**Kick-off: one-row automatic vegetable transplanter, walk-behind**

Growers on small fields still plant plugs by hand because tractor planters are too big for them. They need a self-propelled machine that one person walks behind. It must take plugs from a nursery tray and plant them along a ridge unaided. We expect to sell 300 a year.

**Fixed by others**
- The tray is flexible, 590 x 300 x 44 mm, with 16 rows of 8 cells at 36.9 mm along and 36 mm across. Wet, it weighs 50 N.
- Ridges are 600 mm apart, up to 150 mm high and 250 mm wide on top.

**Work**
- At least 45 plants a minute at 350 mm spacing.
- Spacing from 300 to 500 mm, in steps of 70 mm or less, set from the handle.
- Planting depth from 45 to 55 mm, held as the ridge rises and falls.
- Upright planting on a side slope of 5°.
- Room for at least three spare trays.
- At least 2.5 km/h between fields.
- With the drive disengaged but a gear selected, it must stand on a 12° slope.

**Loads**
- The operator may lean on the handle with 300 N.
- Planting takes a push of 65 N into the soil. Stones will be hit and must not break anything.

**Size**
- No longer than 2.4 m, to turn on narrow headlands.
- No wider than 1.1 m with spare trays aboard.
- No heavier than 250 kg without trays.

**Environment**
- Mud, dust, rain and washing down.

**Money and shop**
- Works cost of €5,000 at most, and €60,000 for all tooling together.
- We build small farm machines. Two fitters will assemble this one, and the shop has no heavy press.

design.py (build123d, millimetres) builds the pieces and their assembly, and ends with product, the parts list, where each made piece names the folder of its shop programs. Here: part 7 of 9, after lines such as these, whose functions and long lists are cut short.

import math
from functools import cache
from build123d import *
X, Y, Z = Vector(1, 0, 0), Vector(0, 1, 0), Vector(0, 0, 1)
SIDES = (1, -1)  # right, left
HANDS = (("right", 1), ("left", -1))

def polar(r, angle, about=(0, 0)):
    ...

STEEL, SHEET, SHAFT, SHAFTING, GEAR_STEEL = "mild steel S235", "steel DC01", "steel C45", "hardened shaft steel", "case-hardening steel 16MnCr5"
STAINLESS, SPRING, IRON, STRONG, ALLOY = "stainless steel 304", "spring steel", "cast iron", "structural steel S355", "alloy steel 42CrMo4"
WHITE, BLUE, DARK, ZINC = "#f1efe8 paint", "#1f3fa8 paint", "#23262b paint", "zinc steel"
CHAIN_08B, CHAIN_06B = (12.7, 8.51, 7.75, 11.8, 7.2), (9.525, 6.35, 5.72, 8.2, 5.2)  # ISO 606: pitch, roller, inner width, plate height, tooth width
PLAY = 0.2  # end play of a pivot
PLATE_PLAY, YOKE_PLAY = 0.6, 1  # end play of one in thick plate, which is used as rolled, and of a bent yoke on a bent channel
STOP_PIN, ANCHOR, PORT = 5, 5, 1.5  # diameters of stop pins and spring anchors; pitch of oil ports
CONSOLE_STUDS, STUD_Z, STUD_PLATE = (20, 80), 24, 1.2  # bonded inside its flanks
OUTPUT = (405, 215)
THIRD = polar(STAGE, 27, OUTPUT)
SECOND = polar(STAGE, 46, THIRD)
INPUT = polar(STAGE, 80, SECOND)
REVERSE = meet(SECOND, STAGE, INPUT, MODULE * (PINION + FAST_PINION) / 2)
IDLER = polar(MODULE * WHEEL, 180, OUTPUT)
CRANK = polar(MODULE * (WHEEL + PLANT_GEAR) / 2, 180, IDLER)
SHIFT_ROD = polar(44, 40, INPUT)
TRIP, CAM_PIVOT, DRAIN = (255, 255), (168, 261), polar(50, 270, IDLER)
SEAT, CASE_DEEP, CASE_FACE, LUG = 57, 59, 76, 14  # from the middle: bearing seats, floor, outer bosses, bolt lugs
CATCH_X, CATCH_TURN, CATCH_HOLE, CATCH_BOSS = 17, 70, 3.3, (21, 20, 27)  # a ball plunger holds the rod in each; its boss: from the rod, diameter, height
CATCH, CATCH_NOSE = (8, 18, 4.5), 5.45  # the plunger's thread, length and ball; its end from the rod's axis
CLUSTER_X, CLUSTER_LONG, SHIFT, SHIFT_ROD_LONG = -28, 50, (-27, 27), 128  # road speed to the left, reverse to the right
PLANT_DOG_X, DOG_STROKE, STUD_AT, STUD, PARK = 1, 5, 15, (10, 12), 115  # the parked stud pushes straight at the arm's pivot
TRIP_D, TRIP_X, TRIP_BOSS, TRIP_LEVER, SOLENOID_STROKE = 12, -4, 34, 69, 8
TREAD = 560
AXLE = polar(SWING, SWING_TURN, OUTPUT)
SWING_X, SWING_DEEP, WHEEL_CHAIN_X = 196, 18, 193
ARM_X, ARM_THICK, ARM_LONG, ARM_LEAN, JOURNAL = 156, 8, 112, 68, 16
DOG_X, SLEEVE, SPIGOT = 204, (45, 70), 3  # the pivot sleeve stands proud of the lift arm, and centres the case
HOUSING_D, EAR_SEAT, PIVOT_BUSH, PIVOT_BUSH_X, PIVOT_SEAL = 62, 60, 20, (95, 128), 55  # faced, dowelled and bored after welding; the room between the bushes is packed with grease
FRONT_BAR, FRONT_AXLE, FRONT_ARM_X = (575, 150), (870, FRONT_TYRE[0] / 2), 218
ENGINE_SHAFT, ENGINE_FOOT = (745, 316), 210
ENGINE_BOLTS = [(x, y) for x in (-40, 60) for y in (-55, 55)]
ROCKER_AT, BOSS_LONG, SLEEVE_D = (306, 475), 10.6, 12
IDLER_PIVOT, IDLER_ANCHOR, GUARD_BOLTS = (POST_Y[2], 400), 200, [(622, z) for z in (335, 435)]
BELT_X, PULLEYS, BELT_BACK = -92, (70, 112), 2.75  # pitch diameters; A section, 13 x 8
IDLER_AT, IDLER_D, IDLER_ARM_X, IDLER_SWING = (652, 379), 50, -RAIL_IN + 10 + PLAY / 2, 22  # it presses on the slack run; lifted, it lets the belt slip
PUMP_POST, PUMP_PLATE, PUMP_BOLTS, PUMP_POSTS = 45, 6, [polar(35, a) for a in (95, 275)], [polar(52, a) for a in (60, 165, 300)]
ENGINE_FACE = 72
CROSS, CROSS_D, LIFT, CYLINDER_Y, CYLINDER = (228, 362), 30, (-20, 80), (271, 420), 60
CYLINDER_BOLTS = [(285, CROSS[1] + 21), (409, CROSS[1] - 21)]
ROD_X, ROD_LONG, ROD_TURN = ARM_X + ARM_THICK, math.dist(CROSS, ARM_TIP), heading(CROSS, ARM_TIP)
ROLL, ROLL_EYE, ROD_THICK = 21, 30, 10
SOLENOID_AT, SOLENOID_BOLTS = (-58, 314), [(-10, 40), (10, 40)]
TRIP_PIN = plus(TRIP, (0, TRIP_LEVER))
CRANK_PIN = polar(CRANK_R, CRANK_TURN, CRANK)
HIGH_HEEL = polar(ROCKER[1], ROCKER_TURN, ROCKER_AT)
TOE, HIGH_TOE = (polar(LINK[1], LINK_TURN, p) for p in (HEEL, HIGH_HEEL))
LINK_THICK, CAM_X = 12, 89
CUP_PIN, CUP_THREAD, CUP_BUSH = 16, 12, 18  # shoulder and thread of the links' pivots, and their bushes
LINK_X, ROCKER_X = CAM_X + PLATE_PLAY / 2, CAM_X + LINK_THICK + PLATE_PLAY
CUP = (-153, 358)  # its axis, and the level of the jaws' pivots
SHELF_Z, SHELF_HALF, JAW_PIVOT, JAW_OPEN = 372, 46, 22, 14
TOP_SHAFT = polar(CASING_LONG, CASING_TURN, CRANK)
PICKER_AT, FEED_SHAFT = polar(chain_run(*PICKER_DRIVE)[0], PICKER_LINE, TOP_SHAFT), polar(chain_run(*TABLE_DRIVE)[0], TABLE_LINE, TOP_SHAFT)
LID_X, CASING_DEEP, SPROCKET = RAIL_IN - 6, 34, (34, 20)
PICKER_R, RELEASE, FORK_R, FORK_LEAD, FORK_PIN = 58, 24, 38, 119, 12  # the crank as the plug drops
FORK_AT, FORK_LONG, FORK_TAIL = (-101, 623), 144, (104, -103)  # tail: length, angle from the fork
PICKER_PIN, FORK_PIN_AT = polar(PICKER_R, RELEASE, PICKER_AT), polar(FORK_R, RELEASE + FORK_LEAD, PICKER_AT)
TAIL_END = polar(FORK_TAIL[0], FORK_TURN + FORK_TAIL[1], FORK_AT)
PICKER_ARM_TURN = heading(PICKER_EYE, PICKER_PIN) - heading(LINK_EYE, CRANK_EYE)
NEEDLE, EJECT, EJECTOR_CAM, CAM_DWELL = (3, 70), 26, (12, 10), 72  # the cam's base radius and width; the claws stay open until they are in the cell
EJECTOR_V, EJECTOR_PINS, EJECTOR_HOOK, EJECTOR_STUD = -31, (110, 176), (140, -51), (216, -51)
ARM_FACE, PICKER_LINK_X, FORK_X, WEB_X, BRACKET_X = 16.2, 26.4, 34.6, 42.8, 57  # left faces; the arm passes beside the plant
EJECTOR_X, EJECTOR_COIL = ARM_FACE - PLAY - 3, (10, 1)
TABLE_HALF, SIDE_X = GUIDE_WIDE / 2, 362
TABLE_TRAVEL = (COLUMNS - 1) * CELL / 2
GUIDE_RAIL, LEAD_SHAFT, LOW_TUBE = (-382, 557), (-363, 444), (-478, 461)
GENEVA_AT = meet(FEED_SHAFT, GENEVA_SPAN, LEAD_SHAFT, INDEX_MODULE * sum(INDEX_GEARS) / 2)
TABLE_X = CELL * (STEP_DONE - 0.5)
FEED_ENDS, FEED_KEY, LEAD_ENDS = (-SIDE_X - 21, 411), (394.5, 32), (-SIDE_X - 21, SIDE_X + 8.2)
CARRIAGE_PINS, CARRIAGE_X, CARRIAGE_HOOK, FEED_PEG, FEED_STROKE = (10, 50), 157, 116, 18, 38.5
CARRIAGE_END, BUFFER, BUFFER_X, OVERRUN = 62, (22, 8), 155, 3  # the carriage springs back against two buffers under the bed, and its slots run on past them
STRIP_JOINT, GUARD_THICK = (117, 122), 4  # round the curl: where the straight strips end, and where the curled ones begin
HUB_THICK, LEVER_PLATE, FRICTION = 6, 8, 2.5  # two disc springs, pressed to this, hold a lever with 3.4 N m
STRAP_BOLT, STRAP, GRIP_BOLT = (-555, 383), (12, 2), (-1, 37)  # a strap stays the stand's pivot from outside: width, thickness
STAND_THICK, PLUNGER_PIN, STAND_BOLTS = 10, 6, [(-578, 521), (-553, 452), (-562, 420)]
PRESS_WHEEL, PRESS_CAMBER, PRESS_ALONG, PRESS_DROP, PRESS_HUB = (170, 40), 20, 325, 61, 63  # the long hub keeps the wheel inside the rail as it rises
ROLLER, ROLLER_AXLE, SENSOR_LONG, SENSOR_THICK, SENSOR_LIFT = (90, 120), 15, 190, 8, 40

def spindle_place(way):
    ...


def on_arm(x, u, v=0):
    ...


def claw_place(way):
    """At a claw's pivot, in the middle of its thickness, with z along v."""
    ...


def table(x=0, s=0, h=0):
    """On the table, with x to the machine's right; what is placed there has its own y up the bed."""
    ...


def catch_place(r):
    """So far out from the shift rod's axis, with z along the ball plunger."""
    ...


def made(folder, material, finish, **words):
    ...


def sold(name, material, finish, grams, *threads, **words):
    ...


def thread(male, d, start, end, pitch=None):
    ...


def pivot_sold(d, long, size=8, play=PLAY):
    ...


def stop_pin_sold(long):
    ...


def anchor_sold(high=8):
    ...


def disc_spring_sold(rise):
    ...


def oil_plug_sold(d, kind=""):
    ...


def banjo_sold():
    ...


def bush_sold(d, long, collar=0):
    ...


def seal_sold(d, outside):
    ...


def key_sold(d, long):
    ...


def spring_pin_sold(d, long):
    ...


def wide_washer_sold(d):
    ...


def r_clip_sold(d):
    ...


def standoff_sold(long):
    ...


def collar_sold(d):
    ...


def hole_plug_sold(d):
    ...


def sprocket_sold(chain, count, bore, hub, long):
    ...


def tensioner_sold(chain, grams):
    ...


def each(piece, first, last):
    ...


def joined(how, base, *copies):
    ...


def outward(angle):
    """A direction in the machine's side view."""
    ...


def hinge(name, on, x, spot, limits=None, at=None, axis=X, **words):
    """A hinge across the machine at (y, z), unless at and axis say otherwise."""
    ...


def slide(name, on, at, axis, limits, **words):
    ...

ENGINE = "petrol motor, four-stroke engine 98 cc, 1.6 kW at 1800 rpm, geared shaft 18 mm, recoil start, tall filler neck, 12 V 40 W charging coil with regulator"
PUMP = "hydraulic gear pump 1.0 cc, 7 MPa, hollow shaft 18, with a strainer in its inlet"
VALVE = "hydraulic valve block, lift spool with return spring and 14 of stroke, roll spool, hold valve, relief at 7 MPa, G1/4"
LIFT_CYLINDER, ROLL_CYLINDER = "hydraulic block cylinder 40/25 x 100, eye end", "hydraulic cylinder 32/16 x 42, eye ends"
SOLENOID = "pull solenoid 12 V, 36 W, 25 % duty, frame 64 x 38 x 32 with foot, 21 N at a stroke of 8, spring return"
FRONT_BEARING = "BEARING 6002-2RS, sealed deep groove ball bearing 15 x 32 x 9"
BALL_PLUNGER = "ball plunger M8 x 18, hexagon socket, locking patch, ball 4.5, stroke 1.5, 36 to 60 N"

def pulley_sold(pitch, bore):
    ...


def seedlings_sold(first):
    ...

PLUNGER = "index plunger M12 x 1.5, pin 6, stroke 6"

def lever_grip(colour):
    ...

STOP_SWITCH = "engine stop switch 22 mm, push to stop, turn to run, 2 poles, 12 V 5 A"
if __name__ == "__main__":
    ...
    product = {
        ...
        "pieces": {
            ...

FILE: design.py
            "Shift rod": made("shift_rod", GEAR_STEEL, "steel"),
            "Crank spacer": made("crank_spacer", STEEL, "steel"),
            "Planting spring": made("planting_spring", SPRING, "steel"),
            "Dog key": key_sold(20, 20),
            "Planting dog": made("planting_dog", GEAR_STEEL, "steel"),
            "Stop stud": sold("hardened parallel pin ISO 8734 10 m6 x 12", "hardened steel", "steel", 7.3),
            "Circlip": sold("shaft circlip DIN 471 20 x 1.2", "spring steel", "blackened steel", 1.3, flexible=True),
            "Gear wheel": made("gear_wheel", GEAR_STEEL, "steel"),
            "Pinion": made("pinion", GEAR_STEEL, "steel"),
            "Reverse gear": made("reverse_gear", GEAR_STEEL, "steel"),
            "Output wheel": made("output_wheel", GEAR_STEEL, "steel"),
            "Planting gear": made("planting_gear", GEAR_STEEL, "steel"),
            "Trip seal": seal_sold(TRIP_D, 22),
            "Trip spindle": made("trip_spindle", ALLOY, ZINC),
            "Trip lever": made("trip_lever", STEEL, "zinc steel"),
            "Trip spacer": made("trip_spacer", STEEL, "steel"),
            "Trip arm": made("trip_arm", GEAR_STEEL, "steel"),
            "Trip arm pin": spring_pin_sold(4, 24),
            "Gearbox right": made("gearbox_right", IRON, BLUE),
            "Gearbox screw": {"bought": "ISO4762 M6x25"},
            "Input seal": seal_sold(15, 26),
            "Shaft seal": seal_sold(20, 35),
            "Rod seal": seal_sold(10, 22),
            "Shift detent": sold(BALL_PLUNGER, "steel", "blackened steel", 4.5, thread(True, CATCH[0], (0, 0, 0), (0, 0, CATCH[1]))),
            "Detent ball": sold(BALL_PLUNGER, "hardened steel", "steel", 0.4),
            "Proximity switch": sold("inductive proximity switch M12 x 1, 12 V, PNP, 4 mm", "nickel-plated brass", "steel", 30, thread(True, 12, (0, 0, 0), (0, 0, 34), 1)),
            "Switch lock nut": {"bought": "ISO4035 M12x1"},
            "Banjo": banjo_sold(),
            "Drain plug": oil_plug_sold(12, "magnetic "),
            "Filler plug": oil_plug_sold(16),
            "Breather": sold(f"gearbox breather M12 x {PORT}", "brass", "brass", 20, thread(True, 12, (0, 0, 0), (0, 0, -9), PORT)),
            "Axle housing": made("axle_housing", STEEL, BLUE),
            "Housing flange": made("housing_flange", STEEL, BLUE),
            "Housing ear": made("housing_ear", STEEL, BLUE),
            "Housing screw": {"bought": "ISO4762 M8x18"},
            "Pivot bush": bush_sold(SLEEVE[0], PIVOT_BUSH),
            "Pivot seal": seal_sold(SLEEVE[0], PIVOT_SEAL),
            "Planting casing": made("planting_casing", IRON, BLUE),
            "Flange screw": {"bought": "ISO4762 M6x18"},
            "Crank key": key_sold(20, 16),
            "Crank sprocket": sprocket_sold(CHAIN_06B, 15, 20, *SPROCKET),
            "Set screw": {"bought": "ISO4026 M5x8"},
            "Sprocket": sprocket_sold(CHAIN_06B, 15, 15, *SPROCKET),
            "Casing chain": sold("roller chain 06B-1, simplex, 110 pitches", "steel", "grey steel", 430),
            "Casing tensioner": tensioner_sold("06B", 6),
            "Shaft key": key_sold(15, 16),
            "Input pulley": pulley_sold(PULLEYS[1], 15),
            "Frame rail": made("frame_rail", STEEL, DARK),
            "Frame tie": made("frame_tie", STEEL, DARK),
            "Hanger": made("hanger", STEEL, DARK),
            "Cheek": made("cheek", STEEL, DARK),
            "Cheek boss": made("cheek_boss", STEEL, DARK),
            "Engine plate": made("engine_plate", STEEL, DARK),
            "Frame lug": made("frame_lug", STEEL, DARK),
            "Post": made("post", STEEL, DARK),
            "Upright": made("upright", STEEL, DARK),
            "Upright cap": made("upright_cap", STEEL, DARK),
            "Bonnet tab": made("bonnet_tab", STEEL, DARK),
            "Post sleeve": made("post_sleeve", STEEL, DARK),
            "Pivot boss": made("pivot_boss", STEEL, DARK),
            "Idler bracket": made("idler_bracket", STEEL, DARK),
            "Guard lug": made("guard_lug", STEEL, DARK),
            "Hood stay": made("hood_stay", STEEL, DARK),
            "Hanger bolt": {"bought": "ISO4017 M10x20"},
            "Loom ring": made("loom_ring", STEEL, DARK),
            "Casing lid": made("casing_lid", STEEL, BLUE),
            "Picker plate": made("picker_plate", STEEL, WHITE),
            "Picker housing": made("picker_housing", STEEL, WHITE),
            "Fork bracket": made("fork_bracket", STEEL, WHITE),
            "Fork boss": made("fork_boss", STEEL, WHITE),
            "Side bush": bush_sold(15, 6, 2),
            "Picker bush": bush_sold(15, 12, 2),
            "Picker shaft": made("picker_shaft", SHAFTING, ZINC),
            "Web key": key_sold(15, 10),
            "Picker crank": made("picker_crank", STEEL, ZINC),
            "Fork pin": made("fork_pin", STEEL, ZINC),
            "Return crank": made("return_crank", STEEL, ZINC),
            "Fork bush": bush_sold(10, 8),
            "Arm pin": made("arm_pin", STEEL, ZINC),
            "Lid bolt": {"bought": "ISO4017 M6x16"},
            "Top shaft": made("top_shaft", SHAFTING, ZINC),
            "Hole plug": hole_plug_sold(24),
            "Press frame": made("press_frame", STEEL, DARK),
            "Press ear": made("press_ear", STEEL, DARK),
            "Wheel carrier": made("wheel_carrier", STEEL, DARK),
            "Rod lug": made("rod_lug", STEEL, DARK),
            "Wiper lug": made("wiper_lug", STEEL, DARK),
            "Press wheel": sold("press wheel 170 x 40, rubber tyre on a nylon centre, hub 63 long, plain bore 12", "rubber", "black rubber", 535),
            "Wheel pivot": pivot_sold(12, PRESS_HUB),
            "Wiper": made("wiper", STEEL, ZINC),
            "Wiper blade": made("wiper_blade", STEEL, ZINC),
            "Short bolt": {"bought": "ISO4017 M6x10"},
            "Stop pin": stop_pin_sold(14),
            "Sensor arm": made("sensor_arm", STEEL, DARK),
            "Roller axle": made("roller_axle", STRONG, DARK),
            "Roller": sold("plastic roller 90 x 120, plain bore 15", "HDPE", "black plastic", 210),
            "Collar": collar_sold(ROLLER_AXLE),
            "Arm pivot": pivot_sold(12, 6, play=PLATE_PLAY),
            "Depth arm": made("depth_arm", STEEL, ZINC),
            "Pivot sleeve": made("pivot_sleeve", STEEL, BLUE),
            "Lift arm": made("lift_arm", STRONG, BLUE),
            "Right journal": made("right_journal", STRONG, BLUE),
            "Left journal": made("left_journal", STRONG, BLUE),
            "Swing case": made("swing_case", IRON, BLUE),
            "Axle race": {"bought": "BEARING 6005"},
            "Axle ring": {"bought": "BEARING 6005"},
            "Rear axle": made("rear_axle", SHAFTING, "grey steel"),
            "Axle key": key_sold(25, 20),
            "Axle sprocket": sprocket_sold(CHAIN_08B, 26, 25, 48, 24),
            "Axle set screw": {"bought": "ISO4026 M5x10"},
            "Drive sprocket": made("drive_sprocket", GEAR_STEEL, "steel"),
            "Wheel chain": sold("roller chain 08B-1, simplex, 84 pitches", "steel", "grey steel", 740),
            "Wheel tensioner": tensioner_sold("08B", 12),
            "Wheel dog": made("wheel_dog", GEAR_STEEL, "steel"),
            "Dog spring": made("dog_spring", SPRING, "steel"),
            "Swing cover": made("swing_cover", IRON, BLUE),
            "Axle seal": seal_sold(25, 40),
            "Head screw": {"bought": "ISO4762 M8x55"},
            "Stay screw": {"bought": "ISO4762 M8x60"},
            "Spindle stay": made("spindle_stay", STRONG, ZINC),
            "Clutch spindle": made("clutch_spindle", STEEL, "zinc steel"),
            "Spindle lever": made("spindle_lever", STEEL, "zinc steel"),
            "Large washer": wide_washer_sold(8),
            "End bolt": {"bought": "ISO4017 M8x16"},
            "Bearing cap": made("bearing_cap", STEEL, "zinc steel"),
            "Cover bolt": {"bought": "ISO4017 M6x12"},
            "Saddle": made("saddle", STRONG, BLUE),
            "Saddle side": made("saddle_side", STRONG, BLUE),
            "Cylinder cheek": made("cylinder_cheek", STRONG, BLUE),
            "Box plate": made("box_plate", STRONG, BLUE),
            "Crosshead": made("crosshead", ALLOY, "blackened steel"),
            "Lift cylinder": sold(LIFT_CYLINDER, "steel", "black paint", 2600, *[thread(False, 8, (s * 30, y - CYLINDER_Y[0], z - CROSS[1]), (s * 12, y - CYLINDER_Y[0], z - CROSS[1])) for s in SIDES for y, z in CYLINDER_BOLTS]),
            "Lift piston": sold(LIFT_CYLINDER, "steel", "chrome", 700),
            "Saddle bolt": {"bought": "ISO4017 M8x20"},
            "Valve block": sold(VALVE, "aluminium", "aluminium", 860),
            "Lift spool": sold(VALVE, "steel", "steel", 40),
            "Valve screw": {"bought": "ISO4762 M6x50"},
            "Shim bolt": {"bought": "ISO4017 M8x22"},
            "Solenoid": sold(SOLENOID, "steel", "zinc steel", 330),
            "Solenoid plunger": sold(SOLENOID, "steel", "steel", 85),
            "Solenoid screw": {"bought": "ISO7045 M4x8"},
            "Trip pin": {"bought": "ISO2338 4x32"},
            "Cross shaft": made("cross_shaft", ALLOY, ZINC),
            "Cross shaft pin": spring_pin_sold(6, 40),
            "Lift rod": made("lift_rod", STEEL, BLUE),
            "Roll cylinder": sold(ROLL_CYLINDER, "steel", "black paint", 900),
            "Roll piston": sold(ROLL_CYLINDER, "steel", "chrome", 300),
            "Journal bolt": {"bought": "ISO4017 M8x12"},
            "Idler arm": made("idler_arm", STEEL, ZINC),
            "Brake shoe": made("brake_shoe", "phenolic laminate", "#4a3b30 plastic"),
            "Idler": sold("flat idler pulley 50 x 20 with sealed ball bearing 2RS, bore 10", "steel", "zinc steel", 150),
            "Idler screw": pivot_sold(10, 25),
            "Link pivot": pivot_sold(12, 8, play=PLATE_PLAY),
            "Idler spring": made("idler_spring", SPRING, "steel"),
            "Engine": sold(ENGINE, "aluminium", "dark grey paint", 13500, *[thread(False, 8, (x, y, 0), (x, y, 18)) for x, y in ENGINE_BOLTS],
                *[thread(False, 6, (-ENGINE_FACE, y, z + ENGINE_SHAFT[1] - ENGINE_FOOT), (10 - ENGINE_FACE, y, z + ENGINE_SHAFT[1] - ENGINE_FOOT)) for y, z in PUMP_POSTS]),
            "Engine shaft": sold(ENGINE, "steel", "steel", 140),
            "Engine key": key_sold(18, 20),
            "Engine pulley": pulley_sold(PULLEYS[0], 18),
            "Belt": sold("clutch belt for farm machines, wrapped, section 13 x 8, 710 inside", "rubber", "black rubber", 80),
            "Pump post": standoff_sold(PUMP_POST),
            "Pump plate": made("pump_plate", STEEL, ZINC),
            "Pump": sold(PUMP, "aluminium", "aluminium", 900),
            "Pump sleeve": sold(PUMP, "steel", "steel", 70),
            "Belt guard": made("belt_guard", SHEET, DARK),
            "Guard bolt": {"bought": "ISO4017 M6x8"},
            "Battery tray": made("battery_tray", SHEET, DARK),
            "Battery": sold("sealed lead battery 12 V 2.3 Ah, 113 x 38 x 85, with a 7.5 A blade fuse on its plus", "ABS", "black plastic", 1000),
            "Battery strap": made("battery_strap", SHEET, ZINC),
            "Strap bolt": {"bought": "ISO4017 M6x40"},
            "Small nut": {"bought": "ISO7040 M6"},
            "Cam key": key_sold(20, 10),
            "Cup cam": made("cup_cam", ALLOY, "blackened steel"),
            "Cup lever": made("cup_lever", SHAFT, "blackened steel"),
            "Lever pivot": pivot_sold(10, 6, play=PLATE_PLAY),
            "Upper link": made("upper_link", STEEL, ZINC),
            "Link bush": bush_sold(FORK_PIN, 8),
            "Cup bush": sold(f"wrapped steel-backed bush ISO 3547 {CUP_PIN} x {CUP_BUSH} x {LINK_THICK}", "steel, lined with bronze and PTFE", "bronze", 5),
            "Cup pivot": pivot_sold(CUP_PIN, LINK_THICK, CUP_THREAD, play=PLATE_PLAY),
            "Lower link": made("lower_link", STEEL, ZINC),
            "Rocker": made("rocker", STEEL, ZINC),
            "Carrier": made("carrier", STEEL, ZINC),
            "Cup shelf": made("cup_shelf", STEEL, ZINC),
            "Funnel": made("funnel", STAINLESS, "stainless steel"),
            "Jaw": made("jaw", STAINLESS, "stainless steel"),
            "Jaw yoke": made("jaw_yoke", STAINLESS, "stainless steel"),
            "Jaw pivot": pivot_sold(8, 3, 6, play=YOKE_PLAY),
            "Jaw nut": {"bought": "ISO4035 M6"},
            "Jaw spring": made("jaw_spring", SPRING, "steel"),
            "Scraper arm": made("scraper_arm", STEEL, DARK),
            "Scraper": made("scraper", "rubber", "black rubber"),
            "Scraper clamp": made("scraper_clamp", STEEL, ZINC),
            "Tie bolt": {"bought": "ISO4017 M6x35"},
            "Picker chain": sold("roller chain 06B-1, simplex, 44 pitches", "steel", "grey steel", 170),
            "Picker fork": made("picker_fork", SHAFT, "blackened steel"),
            "Fork pivot": pivot_sold(10, 20),
            "Picker link": made("picker_link", STEEL, ZINC),
            "Tail pivot": pivot_sold(10, 8, 6, play=PLATE_PLAY),
            "Picker arm": made("picker_arm", STEEL, ZINC),
            "Needle block": made("needle_block", STEEL, ZINC),
            "Ejector": made("ejector", SHAFT, "blackened steel"),
            "Stripper": made("stripper", STEEL, "blackened steel"),
            "Ejector guide": pivot_sold(8, 3, 6),
            "Needle": made("needle", "stainless steel 420", "stainless steel"),
            "Ejector spring": made("ejector_spring", SPRING, "steel"),
            "Spring anchor": anchor_sold(),
            "Needle arm pivot": pivot_sold(10, 10, 6, play=PLATE_PLAY),
            "Ejector cam": made("ejector_cam", GEAR_STEEL, "blackened steel"),
            "Cross pin": spring_pin_sold(4, 20),
            "Cover post": standoff_sold(35),
            "Picker cover": made("picker_cover", SHEET, WHITE),
            "Shaft sleeve": sold("rubber guard sleeve 15 x 34, 196 long, with three wire clamps", "rubber EPDM", "black rubber", 160),
            "Square bar": made("square_bar", STEEL, WHITE),
            "Low tube": made("low_tube", STEEL, WHITE),
            "Switch lug": made("switch_lug", STEEL, WHITE),
            "Handle": made("handle", STEEL, WHITE),
            "Handle bracket": made("handle_bracket", STEEL, WHITE),
            "Lever tube": made("lever_tube", STEEL, WHITE),
            "Lever plate": made("lever_plate", STEEL, WHITE),
            "Wire stay": made("wire_stay", STEEL, WHITE),
            "Sheath tab": made("sheath_tab", STEEL, WHITE),
            "Long sheath tab": made("long_sheath_tab", STEEL, WHITE),
            "Console tab": made("console_tab", STEEL, WHITE),
            "Grip bracket": made("grip_bracket", STEEL, WHITE),
            "Hook": made("hook", STEEL, WHITE),
            "Rope bracket": made("rope_bracket", STEEL, WHITE),
            "Spring post": made("spring_post", STEEL, WHITE),
            "Side plate": made("side_plate", STEEL, WHITE),
            "Brace": made("brace", STEEL, WHITE),
            "Cover lug": made("cover_lug", STEEL, WHITE),
            "Bed": made("bed", STEEL, WHITE),
            "Nut bar": made("nut_bar", STEEL, WHITE),
            "Strip rod": made("strip_rod", STRONG, WHITE),
            "Tray strip": made("tray_strip", STEEL, WHITE),
            "Table side": made("table_side", STEEL, WHITE),
            "Rail boss": made("rail_boss", STEEL, WHITE),
            "Leaf guard": made("leaf_guard", STEEL, WHITE),
            "Tray fence": made("tray_fence", STEEL, WHITE),
            "Hold rod": made("hold_rod", STRONG, WHITE),
            "Hold strip": made("hold_strip", STEEL, WHITE),
            "Guard pivot": pivot_sold(10, GUARD_THICK, 6),
            "Latch nut": {"bought": "ISO4035 M12x1.5"},
            "Rail bush": bush_sold(20, 20),
            "Guard grip": sold("push-on grip for flat bar 16 x 4, 58 long", "rubber", "black rubber", 10),
            "Feed finger": made("feed_finger", "stainless spring steel 301", "stainless steel", flexible=True),
            "Finger screw": {"bought": "ISO7045 M3x4"},
            "Carriage": made("carriage", STEEL, ZINC),
            "Feed peg": {"bought": "ISO2338 12x20"},
            "Carriage guide": pivot_sold(8, 3, 6),
            "Carriage spring": made("carriage_spring", SPRING, "steel"),
            "Feed buffer": sold("polyurethane buffer 22 x 8, 90 Shore A, on a steel core 10, tapped M6 with a locking patch", "steel and polyurethane", "black rubber", 6, thread(False, 6, (0, 0, BUFFER[1]), (0, 0, 0))),
            "Tray detent": made("tray_detent", "stainless spring steel 301", "stainless steel", flexible=True),
            "Lead sleeve": made("lead_sleeve", GEAR_STEEL, "blackened steel"),
            "Lead nut": made("lead_nut", "phosphor bronze", "bronze"),
            "Shuttle": made("shuttle", SHAFT, "blackened steel"),
            "Guide rail": made("guide_rail", SHAFTING, "grey steel"),
            "Rail sleeve": made("rail_sleeve", STEEL, ZINC),
            "Short set screw": {"bought": "ISO4026 M5x6"},
            "Return cam": made("return_cam", GEAR_STEEL, "blackened steel"),
            "Bellows": sold("rubber bellows 30 x 48, 170 to 480 long", "rubber NBR", "black rubber", 70),
            "Lead shaft": made("lead_shaft", SHAFTING, ZINC),
            "Striker": made("striker", GEAR_STEEL, "blackened steel"),
            "Feed shaft": made("feed_shaft", SHAFTING, ZINC),
            "Index pinion": made("index_pinion", GEAR_STEEL, "blackened steel"),
            "Pinion pin": spring_pin_sold(4, 16),
            "Index gear": made("index_gear", SHAFT, "blackened steel"),
            "Geneva wheel": made("geneva_wheel", SHAFT, "blackened steel"),
            "Geneva pivot": pivot_sold(10, 16, 6),
            "Driver spacer": made("driver_spacer", STEEL, "steel"),
            "Feed key": key_sold(15, FEED_KEY[1]),
            "Locking disc": made("locking_disc", SHAFT, "blackened steel"),
            "Geneva crank": made("geneva_crank", STEEL, "blackened steel"),
            "Geneva pin": {"bought": "ISO2338 6x12"},
            "Bar bolt": {"bought": "ISO4017 M8x30"},
            "Feed sprocket": sprocket_sold(CHAIN_06B, 30, 15, *SPROCKET),
            "Table chain": sold("roller chain 06B-1, simplex, 68 pitches", "steel", "grey steel", 265),
            "Chain cover": made("chain_cover", SHEET, WHITE),
            "Selector tab": made("selector_tab", SHEET, "#e6b422 paint"),
            "Selector plate": made("selector_plate", SHEET, "black paint"),
            "Rope eye": sold("eye bolt M6 x 10, eye 22", "steel", "white paint", 20, thread(True, 6, (0, 0, 0), (0, 0, -10))),
            "Long anchor": anchor_sold(12),
            "Selector spring": made("selector_spring", SPRING, "steel"),
            "Rod eye": made("rod_eye", STEEL, ZINC),
            "Spring rod": made("spring_rod", STEEL, ZINC),
            "Rod clip": r_clip_sold(10),
            "Seat washer": {"bought": "ISO7089 M10"},
            "Rod spring": made("rod_spring", SPRING, "steel"),
            "Eye pivot": pivot_sold(10, 10, play=PLATE_PLAY),
            "Spring bracket": made("spring_bracket", STEEL, ZINC),
            "Long stop pin": stop_pin_sold(16),
            "Disc spring": disc_spring_sold(FRICTION / 2 - 1.1),
            "Lever hub": made("lever_hub", STEEL, ZINC),
            "Clutch hub": made("clutch_hub", STEEL, ZINC),
            "Straight rod": made("straight_rod", STRONG, ZINC),
            "Shift lever": made("shift_lever", STRONG, "black paint"),
            "Depth lever": made("depth_lever", STRONG, ZINC),
            "Short rod": made("short_rod", STRONG, ZINC),
            "Throttle lever": made("throttle_lever", STRONG, ZINC),
            "Hub pivot": pivot_sold(10, FRICTION + HUB_THICK - PLAY),
            "Wire stud": pivot_sold(8, 12, 6),
            "Grip lever": made("grip_lever", STEEL, "black paint"),
            "Starter grip": sold("recoil starter T-grip with rope guide", "rubber", "black rubber", 40),
            "Handle plug": sold("flush plug for tube 25.4 x 2", "rubber EPDM", "black rubber", 2.5),
            "Stand": made("stand", STEEL, ZINC),
            "Stand ear": made("stand_ear", STEEL, ZINC),
            "Stand plug": sold("flush plug for tube 22 x 2", "rubber EPDM", "black rubber", 2),
            "Plunger body": sold(PLUNGER, "steel", ZINC, 25, thread(True, 12, (0, 0, 0), (0, 0, -STAND_THICK), 1.5)),
            "Plunger pin": sold(PLUNGER, "steel", ZINC, 20),
            "Stand plate": made("stand_plate", STEEL, "black paint"),
            "Stand bolt": {"bought": "ISO4017 M8x16"},
            "Stand strap": made("stand_strap", SHEET, ZINC),
            "Stand pivot": pivot_sold(12, 5 + STRAP[1], play=PLATE_PLAY),
            "Cable tie": sold("cable tie 4.8 x 120", "PA6", "black plastic", 0.7, flexible=True),
            "Console": made("console", "ASA", "#f4f4f4 plastic"),
            "Console stud": sold("bonding stud M5 x 12 on a plate of 23", "steel", "zinc steel", 5, thread(True, 5, (0, 0, -STUD_PLATE), (0, 0, -STUD_PLATE - 12))),
            "Panel": made("panel", SHEET, DARK),
            "Keypad": sold("membrane keypad, 5 keys, 104 x 60, with a bezel, a window and a flat tail", "PET", "#b9c4e6 plastic", 6),
            "Display": sold("segment LCD module, 3 digits, 5 V 5 mA, I2C", "glass", "#59616b plastic", 12),
            "Panel screw": sold("sealing pan screw M4 x 55, with an O-ring under its head", "stainless steel", "stainless steel", 5.6, thread(True, 4, (0, 0, -25), (0, 0, -55))),
            "Board box": made("board_box", "ASA", "black plastic"),
            "Board spacer": sold("nylon spacer 8 x 4.3 x 20", "PA6", "white plastic", 0.8),
            "Board": made("board", "FR4", "green plastic"),
            "Board nut": {"bought": "ISO4032 M4"},
            "Stop switch": sold(STOP_SWITCH, "PA6-GF30", "black plastic", 30, thread(True, 22, (0, 0, 0), (0, 0, -14), 1.5)),
            "Stop knob": sold(STOP_SWITCH, "PA6-GF30", "#d01f3c plastic", 12),
            "Switch nut": sold("lock ring M22 x 1.5", "PA6-GF30", "black plastic", 2, thread(False, 22, (0, 0, 0), (0, 0, 5), 1.5)),
            "Thumb lever": sold("thumb lever for a Bowden wire, clamp 25.4", "PA6-GF30", "black plastic", 70),
            "Console nut": {"bought": "ISO7040 M5"},
            "Green grip": lever_grip("#1fae4b"),
            "Red grip": lever_grip("#d8301f"),
            "Shift knob": sold("pear knob 32 for a rod of 8", "rubber", "#2c2c2e plastic", 30),
            "Black grip": lever_grip("#1b1b1d"),
            "Yellow grip": lever_grip("#d9a21b"),
            "Orange grip": lever_grip("#f2712a"),
            "Return wire": made("return_wire", STEEL, WHITE),
            "Wire tab": made("wire_tab", STEEL, WHITE),
            "Tray guide": made("tray_guide", "HDPE", "#f1efe8 plastic"),
            "Vent plug": sold("recessed hole plug 20, with a hexagon in its floor", "rubber EPDM", "#e4e2da plastic", 2),
            "Guide sleeve": sold("steel spacer 10 x 6.4 x 15", "steel", "zinc steel", 5.4),
            "Guide washer": wide_washer_sold(6),
            "Rear hub": made("rear_hub", STEEL, WHITE),
            "Hub flange": made("hub_flange", STEEL, WHITE),
            "Rear dish": made("rear_dish", SHEET, WHITE),
            "Rear tyre": sold("lug tyre 3.50-9 with inner tube, 400 x 96, 150 kg", "rubber", "black rubber", 3200),
            "Rim bolt": {"bought": "ISO4017 M6x12"},
            "Cross bolt": {"bought": "ISO4017 M8x50"},
            "Cross nut": {"bought": "ISO7040 M8"},

            "Front bar": made("front_bar", SHAFTING, "grey steel"),
            "Arm boss": made("arm_boss", STEEL, BLUE),
            "Front arm": made("front_arm", STEEL, BLUE),
            "Front stub": made("front_stub", STEEL, BLUE),
            "Sector": made("sector", STEEL, BLUE),
            "Front hub": made("front_hub", STEEL, WHITE),
            "Front dish": made("front_dish", SHEET, WHITE),
            "Hub cone": made("hub_cone", SHEET, WHITE),
            "Front tyre": sold("block tread tyre 3.00-8 with inner tube, 336 x 74, 100 kg", "rubber", "black rubber", 1300),
            "Front race": sold(FRONT_BEARING, "hardened steel", "steel", 20),
            "Front ring": sold(FRONT_BEARING, "hardened steel", "steel", 10),
            "Bonnet": made("bonnet", "ASA", "#f4f4f4 plastic"),
            "Cover screw": {"bought": "ISO7045 M5x8"},
            "Hood": made("hood", "PC", "#1d2024 plastic"),
            "Hood washer": sold("rubber washer 6.4 x 18 x 2", "rubber EPDM", "black rubber", 0.5),
            "Base bar": made("base_bar", STEEL, WHITE),
            "Rod guard": made("rod_guard", SHEET, BLUE),
            "Rack leg": made("rack_leg", STEEL, WHITE),
            "Rack rail": made("rack_rail", STEEL, WHITE),
            "Rack rod": made("rack_rod", STEEL, WHITE),
            "Wing lug": made("wing_lug", STEEL, WHITE),
            "Shelf rod": made("shelf_rod", STEEL, WHITE),
            "Wing stop": stop_pin_sold(10),
            "Wing rod": made("wing_rod", STRONG, WHITE),
            "Wing deck": made("wing_deck", SHEET, WHITE),
            "Wing plate": made("wing_plate", STEEL, WHITE),
            "Wing pivot": pivot_sold(8, 3, 6),
            "Tray": sold("cell tray that bends between its rows, 128 cells of 30 mm, 590 x 300 x 44", "PS", "black plastic", 150, prop=True, flexible=True),
            "Last seedlings": seedlings_sold(5),
            "Seedlings": seedlings_sold(0),
        },
        "bodies": {
            "frame": ["Gearbox left-1"],
            "idler": ["Layshaft ring-1", "Shim-1", "Layshaft-1", "Long spacer-1", "Limiter hub-1", "Slip wheel-1", "Limiter nut-1", "Gear wheel-3", "Shim-6", "Layshaft ring-6"],
            "third": ["Layshaft ring-2", "Shim-2", "Layshaft-2", "Long spacer-2", "Short spacer-1", "Short spacer-3", "Gear wheel-2", "Pinion-3", "Shim-7", "Layshaft ring-7"],
            "second": ["Layshaft ring-3", "Shim-3", "Layshaft-3", "Road wheel-1", "Long spacer-3", "Gear wheel-1", "Pinion-2", "Short spacer-5", "Shim-8", "Layshaft ring-8"],
            "reverse": ["Layshaft ring-4", "Shim-4", "Layshaft-4", "Long spacer-4", "Short spacer-2", "Pinion-1", "Short spacer-4", "Reverse gear-1", "Shim-9", "Layshaft ring-9"],
            "input": ["Layshaft ring-5", "Shim-5", "Input shaft-1", "Shim-10", "Layshaft ring-10", "Shaft key-1", "Input pulley-1", "Set screw-3"],
            "output": ["Shaft ring-1", "Output shaft-1", "Output spacer-1", "Output key-1", "Output wheel-1", "Shaft ring-2", *each("Shaft ring", 4, 5), *each("Dog key", 2, 3), *each("Circlip", 2, 3),
                *each("Dog spring", 1, 2), *each("Shaft ring", 6, 7), *each("Large washer", 1, 2), *each("End bolt", 1, 2)],
            "crank": ["Backstop ring-1", "Crank shaft-1", "Circlip-1", "Crank spacer-1", "Planting spring-1", "Dog key-1", "Shaft ring-3", "Crank key-1", "Crank sprocket-1", "Set screw-1", "Cam key-1", "Cup cam-1",
                "Cup pivot-2"],
            "cluster": ["Sliding pinion-1", "Road pinion-1"],
            "fork": ["Shift fork-1", "Shift rod-1"],
            "detent": ["Detent ball-1"],
            "planting dog": ["Planting dog-1", "Stop stud-1"],
            "planting gear": ["Planting gear-1"],
            "trip": ["Trip spindle-1", "Trip lever-1", "Trip spacer-1", "Trip arm-1", "Trip arm pin-1", "Trip pin-1"],
            "top shaft": ["Sprocket-1", "Set screw-2", "Top shaft-1", *each("Shaft key", 2, 3), "Sprocket-2", "Set screw-8", "Shaft sleeve-1", "Shaft key-5", "Sprocket-4", "Set screw-12"],
            "picker": ["Picker shaft-1", "Web key-1", "Picker crank-1", "Fork pin-1", "Return crank-1", "Trip arm pin-2", "Arm pin-1", "Set screw-4", "Shaft key-4", "Sprocket-3", "Set screw-9", "Ejector cam-1", "Cross pin-1"],
            "press": ["Press frame-1", *each("Press ear", 1, 2), *each("Wheel carrier", 1, 2), "Rod lug-1", *each("Wiper lug", 1, 2), *each("Wheel pivot", 1, 2), *each("Wiper", 1, 2), *each("Short bolt", 1, 4),
                *each("Wiper blade", 1, 2), "Eye pivot-1"],
            "right press wheel": ["Press wheel-1"],
            "left press wheel": ["Press wheel-2"],
            "depth arm": ["Depth arm-1"],
            "sensor": ["Sensor arm-1", "Wire stud-2", "Roller axle-1", *each("Collar", 1, 2), *each("Set screw", 5, 6)],
            "roller": ["Roller-1"],
            "right swing": ["Pivot sleeve-1", "Lift arm-1", "Right journal-1", "Swing case-1", "Shaft race-4", "Axle race-1", "Wheel chain-1", "Swing cover-1", "Axle race-3", "Axle seal-1",
                *each("Gearbox screw", 11, 17), *each("Head screw", 1, 3), "Spindle stay-1", "Stay screw-1", "Gearbox dowel-7", "Gearbox dowel-9", "Gearbox dowel-11", "Wheel tensioner-1",
                "Shaft race-6", "Bearing cap-1", *each("Cover bolt", 1, 3), "Large washer-5", "Journal bolt-3"],
            "left swing": ["Pivot sleeve-2", "Lift arm-2", "Left journal-1", "Swing case-2", "Shaft race-5", "Axle race-2", "Wheel chain-2", "Swing cover-2", "Axle race-4", "Axle seal-2",
                *each("Gearbox screw", 18, 24), *each("Head screw", 4, 6), "Spindle stay-2", "Stay screw-2", "Gearbox dowel-8", "Gearbox dowel-10", "Gearbox dowel-12", "Wheel tensioner-2",
                "Shaft race-7", "Bearing cap-2", *each("Cover bolt", 4, 6), "Large washer-6", "Journal bolt-4"],
            "right wheel": ["Axle ring-1", "Rear axle-1", "Axle key-1", "Axle sprocket-1", "Axle set screw-1", "Axle ring-3", "Rear hub-1", "Hub flange-1", *each("Rear dish", 1, 2), "Rear tyre-1",
                *each("End bolt", 6, 8), *each("Rim bolt", 1, 3), *each("Small nut", 10, 12), "Cross bolt-1", "Cross nut-1"],
            "left wheel": ["Axle ring-2", "Rear axle-2", "Axle key-2", "Axle sprocket-2", "Axle set screw-2", "Axle ring-4", "Rear hub-2", "Hub flange-2", *each("Rear dish", 3, 4), "Rear tyre-2",
                *each("End bolt", 9, 11), *each("Rim bolt", 4, 6), *each("Small nut", 13, 15), "Cross bolt-2", "Cross nut-2"],
            "right sprocket": ["Drive sprocket-1"],
            "left sprocket": ["Drive sprocket-2"],
            "right dog": ["Wheel dog-1"],
            "left dog": ["Wheel dog-2"],
            "right spindle": ["Clutch spindle-1", "Spindle lever-1"],
            "left spindle": ["Clutch spindle-2", "Spindle lever-2"],
            "lift": ["Lift piston-1", "Crosshead-1", "Cross shaft-1", "Cross shaft pin-1", "Set screw-14", *each("Large washer", 3, 4), *each("Journal bolt", 1, 2)],
            "solenoid": ["Solenoid plunger-1"],
            "lift spool": ["Lift spool-1"],
            "lift rod": ["Lift rod-1"],
            "roll barrel": ["Roll cylinder-1"],
            "tilt": ["Roll piston-1"],
            "idler arm": ["Idler arm-1", "Brake shoe-1", "Tie bolt-7", "Idler-1", "Idler screw-1"],
            "engine": ["Engine shaft-1", *each("Engine key", 1, 2), "Pump sleeve-1", "Engine pulley-1", "Set screw-7"],
            "cup lever": ["Cup lever-1"],
            "lower link": ["Lower link-1", *each("Cup bush", 1, 2), "Cup pivot-3"],
            "upper link": ["Upper link-1", "Cup bush-3", "Cup pivot-4"],
            "rocker": ["Rocker-1", *each("Cup bush", 4, 6)],
            "carrier": ["Carrier-1", "Cup shelf-1", "Funnel-1", *each("Jaw pivot", 1, 4), *each("Jaw nut", 1, 4), "Jaw spring-1", *each("Cup pivot", 5, 6)],
            "right jaw": ["Jaw-1", "Jaw yoke-1"],
            "left jaw": ["Jaw-2", "Jaw yoke-2"],
            "fork roller": ["Link bush-1"],
            "picker fork": ["Picker fork-1", "Fork bush-4", "Fork pivot-1"],
            "picker link": ["Picker link-1", "Tail pivot-1", "Needle arm pivot-1"],
            "picker arm": ["Picker arm-1", "Needle block-1", "Link bush-2", "Fork bush-3", *each("Ejector guide", 1, 2), *each("Ejector guide", 3, 4), "Spring anchor-1", "Ejector spring-1"],
            "right claw": ["Needle-1"],
            "left claw": ["Needle-2"],
            "ejector": ["Ejector-1", "Stripper-1"],
            "table": ["Bed-1", "Nut bar-1", *each("Strip rod", 1, 2), *each("Tray strip", 1, 2), *each("Table side", 1, 2), *each("Rail boss", 1, 2), *each("Tray fence", 1, 2), *each("Rail bush", 1, 2),
                *each("Guard pivot", 1, 2), *each("Stop pin", 6, 7), "Feed finger-1", *each("Finger screw", 1, 2), *each("Spring anchor", 2, 3), *each("Carriage spring", 1, 2), "Lead nut-1", "Shuttle-1",
                *each("Tray detent", 1, 2), *each("Finger screw", 5, 8), *each("Feed buffer", 1, 2), *each("Short bolt", 25, 26),
                *each("Cover bolt", 13, 14), "Return wire-1", *each("Wire tab", 1, 2), "Tray guide-1", *each("Vent plug", 1, 2), *each("Guide sleeve", 1, 4), *each("Tie bolt", 3, 6),
                *each("Guide washer", 1, 4), *each("Small nut", 6, 9)],
            "feed": ["Carriage-1", "Feed finger-2", *each("Finger screw", 3, 4), "Feed peg-1", *each("Carriage guide", 1, 4), *each("Long anchor", 3, 4), "Tray-1", "Last seedlings-1"],
            "hold-down": [*each("Leaf guard", 1, 2), *each("Guard grip", 1, 2), "Hold rod-1", *each("Hold strip", 1, 2), "Latch nut-1", "Plunger body-2"],
            "hold-down latch": ["Plunger pin-2"],
            "lead": ["Lead sleeve-1", *each("Return cam", 1, 2), "Lead shaft-1", *each("Cross pin", 2, 4), "Collar-4", "Set screw-11", "Index pinion-1", "Pinion pin-1"],
            "feed shaft": [*each("Striker", 1, 2), "Feed shaft-1", *each("Cross pin", 5, 6), "Collar-3", "Set screw-10", "Driver spacer-1", "Feed key-1", "Locking disc-1", "Geneva crank-1", *each("Geneva pin", 1, 2),
                "Feed sprocket-1", "Set screw-13"],
            "geneva": ["Index gear-1", "Geneva wheel-1"],
            "spring rod": ["Rod eye-1", "Spring rod-1", "Rod clip-1", "Seat washer-1", "Rod spring-1", "Rod clip-2"],
            "lift lever": ["Lever hub-1", "Straight rod-1", "Green grip-1"],
            "shift lever": ["Lever hub-2", "Shift lever-1", "Shift knob-1"],
            "depth lever": ["Lever hub-3", "Depth lever-1", "Black grip-1"],
            "planting lever": ["Lever hub-4", "Short rod-1", "Yellow grip-1"],
            "throttle lever": ["Lever hub-5", "Throttle lever-1", "Orange grip-1"],
            "clutch lever": ["Clutch hub-1", "Straight rod-2", "Wire stud-1", "Red grip-1"],
            "right grip": ["Grip lever-1"],
            "left grip": ["Grip lever-2"],
            "stand": ["Stand-1", *each("Stand ear", 1, 2), *each("Stand plug", 1, 2), *each("Stop pin", 4, 5), "Plunger body-1", *each("Stand pivot", 1, 2)],
            "stand lock": ["Plunger pin-1"],
            "stop knob": ["Stop knob-1"],
            "right front wheel": ["Front hub-1", *each("Front dish", 1, 2), *each("Hub cone", 1, 2), "Front tyre-1", *each("Front race", 1, 2)],
            "left front wheel": ["Front hub-2", *each("Front dish", 3, 4), *each("Hub cone", 3, 4), "Front tyre-2", *each("Front race", 3, 4)],
            "right wing": ["Wing rod-1", "Wing deck-1", "Rack rod-3", *each("Wing plate", 1, 2)],
            "left wing": ["Wing rod-2", "Wing deck-2", "Rack rod-4", *each("Wing plate", 3, 4)],
            "wing tray": ["Tray-4", "Seedlings-3"],
        },
        "joins": [
            *joined("weld", "Shift fork-1", "Shift rod-1"),
            *joined("weld", "Trip spindle-1", "Trip lever-1"),
            *joined("weld", "Axle housing-1", "Housing flange-1", "Housing ear-1"),
            *joined("weld", "Axle housing-2", "Housing flange-2", "Housing ear-2"),
            *joined("weld", "Frame rail-1", *each("Frame tie", 1, 2), "Hanger-1", "Cheek-1", "Frame lug-1", "Frame lug-3", "Post-1", "Post-3", "Post-5", "Upright-1", *each("Loom ring", 1, 2), "Sheath tab-3"),
            *joined("weld", "Frame rail-2", *each("Frame tie", 1, 2), "Hanger-2", "Cheek-2", "Frame lug-2", "Post-2", "Post-4", "Post-6", "Upright-2", *each("Loom ring", 3, 4)),
            *joined("weld", "Cheek-1", "Cheek boss-1", "Engine plate-1"),
            *joined("weld", "Cheek-2", "Cheek boss-2", "Engine plate-1", "Sheath tab-11"),
            *joined("weld", "Post-1", "Post sleeve-1"),
            *joined("weld", "Post-2", "Post sleeve-3", "Hood stay-1"),
            *joined("weld", "Post-3", "Bonnet tab-1"),
            *joined("weld", "Post-4", "Bonnet tab-2", "Pivot boss-1"),
            *joined("weld", "Post-5", "Bonnet tab-3", "Post sleeve-2", "Sheath tab-2"),
            *joined("weld", "Post-6", "Bonnet tab-4", "Post sleeve-4", "Idler bracket-1", "Guard lug-1", "Sheath tab-1"),
            *joined("weld", "Upright-1", "Upright cap-1"),
            *joined("weld", "Upright-2", "Upright cap-2"),
            *joined("weld", "Picker plate-1", "Picker housing-1"),
            *joined("weld", "Picker housing-1", "Fork bracket-1"),
            *joined("weld", "Fork bracket-1", "Fork boss-1"),
            *joined("weld", "Picker crank-1", "Fork pin-1"),
            *joined("weld", "Return crank-1", "Arm pin-1"),
            *joined("weld", "Press frame-1", *each("Press ear", 1, 2), *each("Wheel carrier", 1, 2), "Rod lug-1", *each("Wiper lug", 1, 2)),
            *[[f"Wiper blade-{k}", f"Wiper-{k}", "weld"] for k in (1, 2)],
            *joined("weld", "Sensor arm-1", "Roller axle-1"),
            *joined("weld", "Pivot sleeve-1", "Lift arm-1"),
            *joined("weld", "Lift arm-1", "Right journal-1"),
            *joined("weld", "Pivot sleeve-2", "Lift arm-2"),
            *joined("weld", "Lift arm-2", "Left journal-1"),
            *joined("weld", "Clutch spindle-1", "Spindle lever-1"),
            *joined("weld", "Clutch spindle-2", "Spindle lever-2"),
            *joined("weld", "Saddle-1", *each("Saddle side", 1, 2), *each("Cylinder cheek", 1, 2)),
            *joined("weld", "Cylinder cheek-1", *each("Box plate", 1, 2)),
            *joined("weld", "Cylinder cheek-2", *each("Box plate", 1, 2), "Long sheath tab-1"),
            *joined("weld", "Carrier-1", "Cup shelf-1"),
            *joined("weld", "Cup shelf-1", "Funnel-1"),
            *joined("weld", "Jaw-1", "Jaw yoke-1"),
            *joined("weld", "Jaw-2", "Jaw yoke-2"),
            *joined("weld", "Picker arm-1", "Needle block-1"),
            *joined("weld", "Ejector-1", "Stripper-1"),
            *joined("weld", "Square bar-1", *each("Upright cap", 3, 4), *each("Handle bracket", 1, 2), "Spring post-1", *each("Side plate", 1, 2)),
            *joined("weld", "Low tube-1", "Switch lug-1", *each("Side plate", 1, 2)),
            *joined("weld", "Handle-1", *each("Handle bracket", 1, 2), "Lever tube-1", *each("Grip bracket", 1, 2), "Hook-1", "Rope bracket-1"),
            *joined("weld", "Lever tube-1", *each("Lever plate", 1, 6), "Wire stay-1", *each("Console tab", 1, 2), *each("Sheath tab", 5, 8), "Long sheath tab-2"),
            *joined("weld", "Saddle side-2", "Sheath tab-4"),
            *[[f"Grip bracket-{k}", f"Sheath tab-{k + 8}", "weld"] for k in (1, 2)],
            *[[f"Lever plate-{k}", f"Switch lug-{k + 1}", "weld"] for k in (1, 2)],
            *joined("weld", "Side plate-1", "Brace-1", "Cover lug-1"),
            *joined("weld", "Bed-1", *each("Table side", 1, 2)),
            *joined("weld", "Nut bar-1", *each("Table side", 1, 2)),
            *joined("weld", "Strip rod-1", *each("Tray strip", 1, 2), *each("Table side", 1, 2)),
            *joined("weld", "Strip rod-2", *each("Tray strip", 1, 2), *each("Table side", 1, 2)),
            *joined("weld", "Table side-1", "Rail boss-1", "Tray fence-1"),
            *joined("weld", "Table side-2", "Rail boss-2", "Tray fence-2"),
            *joined("weld", "Hold rod-1", *each("Hold strip", 1, 2), *each("Leaf guard", 1, 2)),
            *joined("weld", "Rod eye-1", "Spring rod-1"),
            *joined("weld", "Lever hub-1", "Straight rod-1"),
            *joined("weld", "Lever hub-2", "Shift lever-1"),
            *joined("weld", "Lever hub-3", "Depth lever-1"),
            *joined("weld", "Lever hub-4", "Short rod-1"),
            *joined("weld", "Lever hub-5", "Throttle lever-1"),
            *joined("weld", "Clutch hub-1", "Straight rod-2"),
            *joined("weld", "Stand-1", *each("Stand ear", 1, 2)),
            *joined("weld", "Return wire-1", *each("Wire tab", 1, 2)),
            *joined("weld", "Rear hub-1", "Hub flange-1"),
            *joined("weld", "Rear hub-2", "Hub flange-2"),
            *joined("weld", "Arm boss-1", "Front arm-1"),
            *joined("weld", "Front arm-1", "Front stub-1", "Post sleeve-5"),
            *joined("weld", "Arm boss-3", "Sector-1"),
            *joined("weld", "Arm boss-2", "Front arm-2"),
            *joined("weld", "Front arm-2", "Front stub-2", "Post sleeve-6"),
            *joined("weld", "Arm boss-4", "Sector-2"),
            *joined("weld", "Front hub-1", *each("Front dish", 1, 2), *each("Hub cone", 1, 2)),
            *joined("weld", "Front dish-1", "Front dish-2", "Hub cone-1"),
            *joined("weld", "Front dish-2", "Hub cone-2"),
            *joined("weld", "Front hub-2", *each("Front dish", 3, 4), *each("Hub cone", 3, 4)),
            *joined("weld", "Front dish-3", "Front dish-4", "Hub cone-3"),
            *joined("weld", "Front dish-4", "Hub cone-4"),
            *joined("weld", "Base bar-1", *each("Rack leg", 1, 2), "Shelf rod-1"),
            *joined("weld", "Base bar-2", *each("Rack leg", 3, 4), "Shelf rod-2"),
            *joined("weld", "Rack leg-1", "Rack rail-1"),
            *joined("weld", "Rack leg-2", "Rack rail-1"),
            *joined("weld", "Rack leg-3", "Rack rail-2"),
            *joined("weld", "Rack leg-4", "Rack rail-2"),
            *joined("weld", "Rack rail-1", *each("Rack rod", 1, 2), *each("Wing lug", 1, 2)),
            *joined("weld", "Rack rail-2", *each("Rack rod", 1, 2), *each("Wing lug", 3, 4)),
            *joined("weld", "Wing rod-1", "Wing deck-1", "Rack rod-3", *each("Wing plate", 1, 2)),
            *joined("weld", "Wing rod-2", "Wing deck-2", "Rack rod-4", *each("Wing plate", 3, 4)),
            *joined("press", "Gearbox left-1", *each("Gearbox dowel", 1, 2), *each("Gearbox dowel", 5, 6), "Backstop race-1", "Trip seal-1", "Input seal-1", "Shaft seal-2", "Shaft seal-4"),
            *joined("press", "Layshaft-1", "Layshaft ring-1", "Layshaft ring-6"),
            *joined("press", "Layshaft-2", "Layshaft ring-2", "Layshaft ring-7"),
            *joined("press", "Layshaft-3", "Layshaft ring-3", "Layshaft ring-8"),
            *joined("press", "Layshaft-4", "Layshaft ring-4", "Layshaft ring-9"),
            *joined("press", "Input shaft-1", "Layshaft ring-5", "Layshaft ring-10"),
            *joined("press", "Output shaft-1", "Shaft ring-1", "Shaft ring-2", *each("Shaft ring", 4, 5), *each("Shaft ring", 6, 7)),
            *joined("press", "Crank shaft-1", "Backstop ring-1", "Shaft ring-3", "Cup cam-1"),
            *joined("snap", "Crank shaft-1", "Circlip-1"),
            *joined("snap", "Output shaft-1", *each("Circlip", 2, 3)),
            *joined("press", "Sliding pinion-1", "Road pinion-1"),
            *joined("press", "Planting dog-1", "Stop stud-1"),
            *joined("press", "Trip spindle-1", "Trip arm pin-1"),
            *joined("press", "Gearbox right-1", *each("Gearbox dowel", 3, 4), "Shaft seal-1", "Shaft seal-3", "Rod seal-1"),
            *joined("press", "Axle housing-1", *each("Pivot bush", 1, 2), "Pivot seal-1"),
            *joined("press", "Axle housing-2", *each("Pivot bush", 3, 4), "Pivot seal-2"),
            *joined("press", "Picker plate-1", "Side bush-1"),
            *joined("press", "Picker housing-1", *each("Picker bush", 1, 2)),
            *joined("press", "Fork boss-1", *each("Fork bush", 1, 2)),
            *joined("press", "Fork pin-1", "Return crank-1", "Trip arm pin-2"),
            *joined("press", "Picker fork-1", "Fork bush-4"),
            *joined("press", "Picker arm-1", "Link bush-2", "Fork bush-3"),
            *joined("press", "Planting casing-1", "Hole plug-1"),
            *joined("press", "Frame lug-3", "Stop pin-1"),
            *joined("press", "Swing case-1", "Shaft race-4", "Axle race-1", "Gearbox dowel-7", "Gearbox dowel-9", "Gearbox dowel-11"),
            *joined("clamp", "Wheel chain-1", "Wheel tensioner-1"),
            *joined("clamp", "Wheel chain-2", "Wheel tensioner-2"),
            *joined("press", "Swing case-2", "Shaft race-5", "Axle race-2", "Gearbox dowel-8", "Gearbox dowel-10", "Gearbox dowel-12"),
            *joined("press", "Rear axle-1", "Axle ring-1", "Axle ring-3"),
            *joined("press", "Rear axle-2", "Axle ring-2", "Axle ring-4"),
            *joined("press", "Swing cover-1", "Axle race-3", "Axle seal-1"),
            *joined("press", "Swing cover-2", "Axle race-4", "Axle seal-2"),
            *joined("press", "Trip lever-1", "Trip pin-1"),
            *joined("press", "Lift piston-1", "Cross shaft pin-1"),
            *joined("press", "Cross shaft-1", "Cross shaft pin-1"),
            *joined("press", "Lower link-1", *each("Cup bush", 1, 2)),
            *joined("press", "Upper link-1", "Cup bush-3"),
            *joined("press", "Rocker-1", *each("Cup bush", 4, 6)),
            *joined("press", "Arm pin-1", "Cross pin-1"),
            *joined("press", "Picker cover-1", "Hole plug-2"),
            *joined("press", "Top shaft-1", "Shaft sleeve-1"),
            *joined("press", "Side plate-1", *each("Side bush", 2, 3), "Side bush-5"),
            *joined("press", "Side plate-2", "Side bush-4", "Side bush-6"),
            *joined("press", "Rail boss-1", "Rail bush-1"),
            *joined("press", "Rail boss-2", "Rail bush-2"),
            *[[f"Stop pin-{k + 5}", f"Table side-{k}", "press"] for k in (1, 2)],
            *joined("press", "Leaf guard-1", "Guard grip-1"),
            *joined("press", "Leaf guard-2", "Guard grip-2"),
            *joined("press", "Carriage-1", "Feed peg-1"),
            *joined("press", "Lead shaft-1", *each("Cross pin", 2, 4), "Pinion pin-1"),
            *joined("press", "Feed shaft-1", *each("Cross pin", 5, 6)),
            *joined("press", "Index gear-1", "Geneva wheel-1"),
            *joined("press", "Geneva crank-1", *each("Geneva pin", 1, 2)),
            *joined("press", "Chain cover-1", "Hole plug-3"),
            *joined("clamp", "Casing chain-1", "Casing tensioner-1"),
            *joined("clamp", "Spring rod-1", *each("Rod clip", 1, 2)),
            *joined("press", "Lever plate-1", "Long stop pin-1"),
            *joined("press", "Lever plate-2", "Long stop pin-2"),
            *joined("press", "Lever plate-3", "Long stop pin-3"),
            *joined("press", "Lever plate-4", "Long stop pin-4"),
            *joined("press", "Lever plate-5", "Long stop pin-5"),
            *joined("press", "Lever plate-6", "Long stop pin-6"),
            *joined("press", "Grip bracket-1", "Stop pin-2"),
            *joined("press", "Grip bracket-2", "Stop pin-3"),
            *joined("press", "Rope bracket-1", "Starter grip-1"),
            *joined("press", "Handle-1", *each("Handle plug", 1, 2)),
            *joined("press", "Stand-1", *each("Stand plug", 1, 2)),
            *joined("press", "Stand ear-1", "Stop pin-4"),
            *joined("press", "Stand ear-2", "Stop pin-5"),
            *joined("glue", "Console-1", *each("Console stud", 1, 4)),
            *joined("glue", "Panel-1", "Keypad-1", "Display-1"),
            *joined("clamp", "Handle-1", "Thumb lever-1"),
            *joined("tie", "Handle-1", "Cable tie-1"),
            *joined("press", "Straight rod-1", "Green grip-1"),
            *joined("press", "Straight rod-2", "Red grip-1"),
            *joined("press", "Shift lever-1", "Shift knob-1"),
            *joined("press", "Depth lever-1", "Black grip-1"),
            *joined("press", "Short rod-1", "Yellow grip-1"),
            *joined("press", "Throttle lever-1", "Orange grip-1"),
            *joined("press", "Tray guide-1", *each("Vent plug", 1, 2)),
            *joined("press", "Rear dish-1", "Rear tyre-1"),
            *joined("press", "Rear dish-2", "Rear tyre-1"),
            *joined("press", "Rear dish-3", "Rear tyre-2"),
            *joined("press", "Rear dish-4", "Rear tyre-2"),
            *joined("press", "Front dish-1", "Front tyre-1"),
            *joined("press", "Front dish-2", "Front tyre-1"),
            *joined("press", "Front dish-3", "Front tyre-2"),
            *joined("press", "Front dish-4", "Front tyre-2"),
            *joined("press", "Front hub-1", *each("Front race", 1, 2)),
            *joined("press", "Front hub-2", *each("Front race", 3, 4)),
            *joined("press", "Front stub-1", *each("Front ring", 1, 2)),
            *joined("press", "Front stub-2", *each("Front ring", 3, 4)),
            *joined("press", "Wing lug-1", "Wing stop-1"),
            *joined("press", "Wing lug-2", "Wing stop-2"),
            *joined("press", "Wing lug-3", "Wing stop-3"),
            *joined("press", "Wing lug-4", "Wing stop-4"),
            *joined("rests", "Tray-1", "Last seedlings-1"),
            *joined("rests", "Shelf rod-1", "Tray-2"),
            *joined("rests", "Shelf rod-2", "Tray-3"),
            *joined("rests", "Rack rod-1", "Tray-5"),
            *joined("rests", "Rack rod-2", "Tray-5"),
            *joined("rests", "Tray-2", "Seedlings-1"),
            *joined("rests", "Tray-3", "Seedlings-2"),
            *joined("rests", "Tray-4", "Seedlings-3"),
        ],
        "joints": [
            hinge("crank", "frame", 0, CRANK),  # it turns the negative way, the way the wheels go forward
            *[hinge(name, "frame", 0, at) for name, at in (("planting gear", CRANK), ("idler", IDLER), ("output", OUTPUT), ("third", THIRD), ("second", SECOND), ("reverse", REVERSE), ("input", INPUT))],
            slide("fork", "frame", (CASE_DEEP, *SHIFT_ROD), X, SHIFT),
            slide("detent", "frame", catch_place(CATCH_NOSE).position, outward(CATCH_TURN), (0, 1.5)),
            slide("cluster", "input", (0, *INPUT), X, SHIFT),
            slide("planting dog", "crank", (PLANT_DOG_X - 13, *CRANK), -X, (0, DOG_STROKE)),  # the trip arm's ramp moves it when the solenoid lets go
            hinge("trip", "frame", -CASE_DEEP, TRIP),
            *[hinge(f"{name} swing", "frame", s * (ARM_X - 30), OUTPUT) for name, s in HANDS],
            *[hinge(f"{name} sprocket", "frame", s * WHEEL_CHAIN_X, OUTPUT) for name, s in HANDS],
            *[hinge(f"{name} wheel", f"{name} swing", s * SWING_X, AXLE) for name, s in HANDS],
            *[hinge(f"{name} front wheel", "frame", s * TREAD / 2, FRONT_AXLE) for name, s in HANDS],
            *[slide(f"{name} dog", "output", (s * (DOG_X + 13), *OUTPUT), s * X, (0, 5)) for name, s in HANDS],
            *[hinge(f"{name} spindle", f"{name} swing", 0, (0, 0), at=spindle_place(s).position, axis=s * Plane(spindle_place(s)).z_dir) for name, s in HANDS],
            hinge("engine", "frame", -60, ENGINE_SHAFT),
            hinge("idler arm", "frame", IDLER_ARM_X + 4, IDLER_PIVOT),
            slide("lift", "frame", (0, CYLINDER_Y[0] + 40, CROSS[1]), -Y, LIFT),
            hinge("lift rod", "lift", ROD_X + 5, CROSS),
            hinge("roll barrel", "lift", -ROD_X - ROLL_EYE / 2, CROSS),
            slide("tilt", "roll barrel", (-ROD_X - ROLL_EYE / 2, *polar(100, ROD_TURN, CROSS)), (0, *polar(1, ROD_TURN)), (-ROLL, ROLL)),
            slide("solenoid", "frame", (*SOLENOID_AT, TRIP_PIN[1]), -Y, (0, SOLENOID_STROKE), after={"planting dog": DOG_STROKE}),
            hinge("lower link", "crank", -LINK_X - 4, CRANK_PIN),
            hinge("rocker", "frame", -ROCKER_X - 4, ROCKER_AT),
            hinge("upper link", "rocker", -ROCKER_X - 4, HIGH_HEEL),
            hinge("carrier", "lower link", -LINK_X - 4, TOE),
            hinge("cup lever", "frame", -CASE_FACE - 3, CAM_PIVOT, (0, 14.5), axis=-X),
            *[hinge(f"{name} jaw", "carrier", s * JAW_PIVOT, CUP, axis=-s * Y) for name, s in HANDS],
            hinge("top shaft", "frame", LID_X + 2, TOP_SHAFT),
            hinge("picker", "frame", 70, PICKER_AT),
            hinge("picker arm", "picker", ARM_FACE + 5, PICKER_PIN),
            hinge("picker fork", "frame", BRACKET_X, FORK_AT),
            hinge("picker link", "picker fork", FORK_X + 4, TAIL_END),
            hinge("fork roller", "picker", FORK_X + 4, FORK_PIN_AT),
            slide("ejector", "picker arm", on_arm(EJECTOR_X, EJECTOR_PINS[0], EJECTOR_V), (0, *polar(1, PICKER_ARM_TURN)), (0, EJECT)),
            *[hinge(f"{name} claw", "picker arm", 0, (0, 0), at=claw_place(s).position, axis=Plane(claw_place(s)).z_dir) for name, s in HANDS],
            hinge("feed shaft", "frame", SIDE_X + 3, FEED_SHAFT),
            hinge("geneva", "frame", SIDE_X + 14, GENEVA_AT),
            hinge("lead", "frame", SIDE_X + 3, LEAD_SHAFT),
            slide("table", "frame", (TABLE_X, *GUIDE_RAIL), X, (-TABLE_TRAVEL - TABLE_X, TABLE_TRAVEL - TABLE_X)),
            slide("feed", "table", table(CARRIAGE_X, CARRIAGE_PINS[0]).position, -Plane(table()).y_dir, (0, FEED_STROKE)),
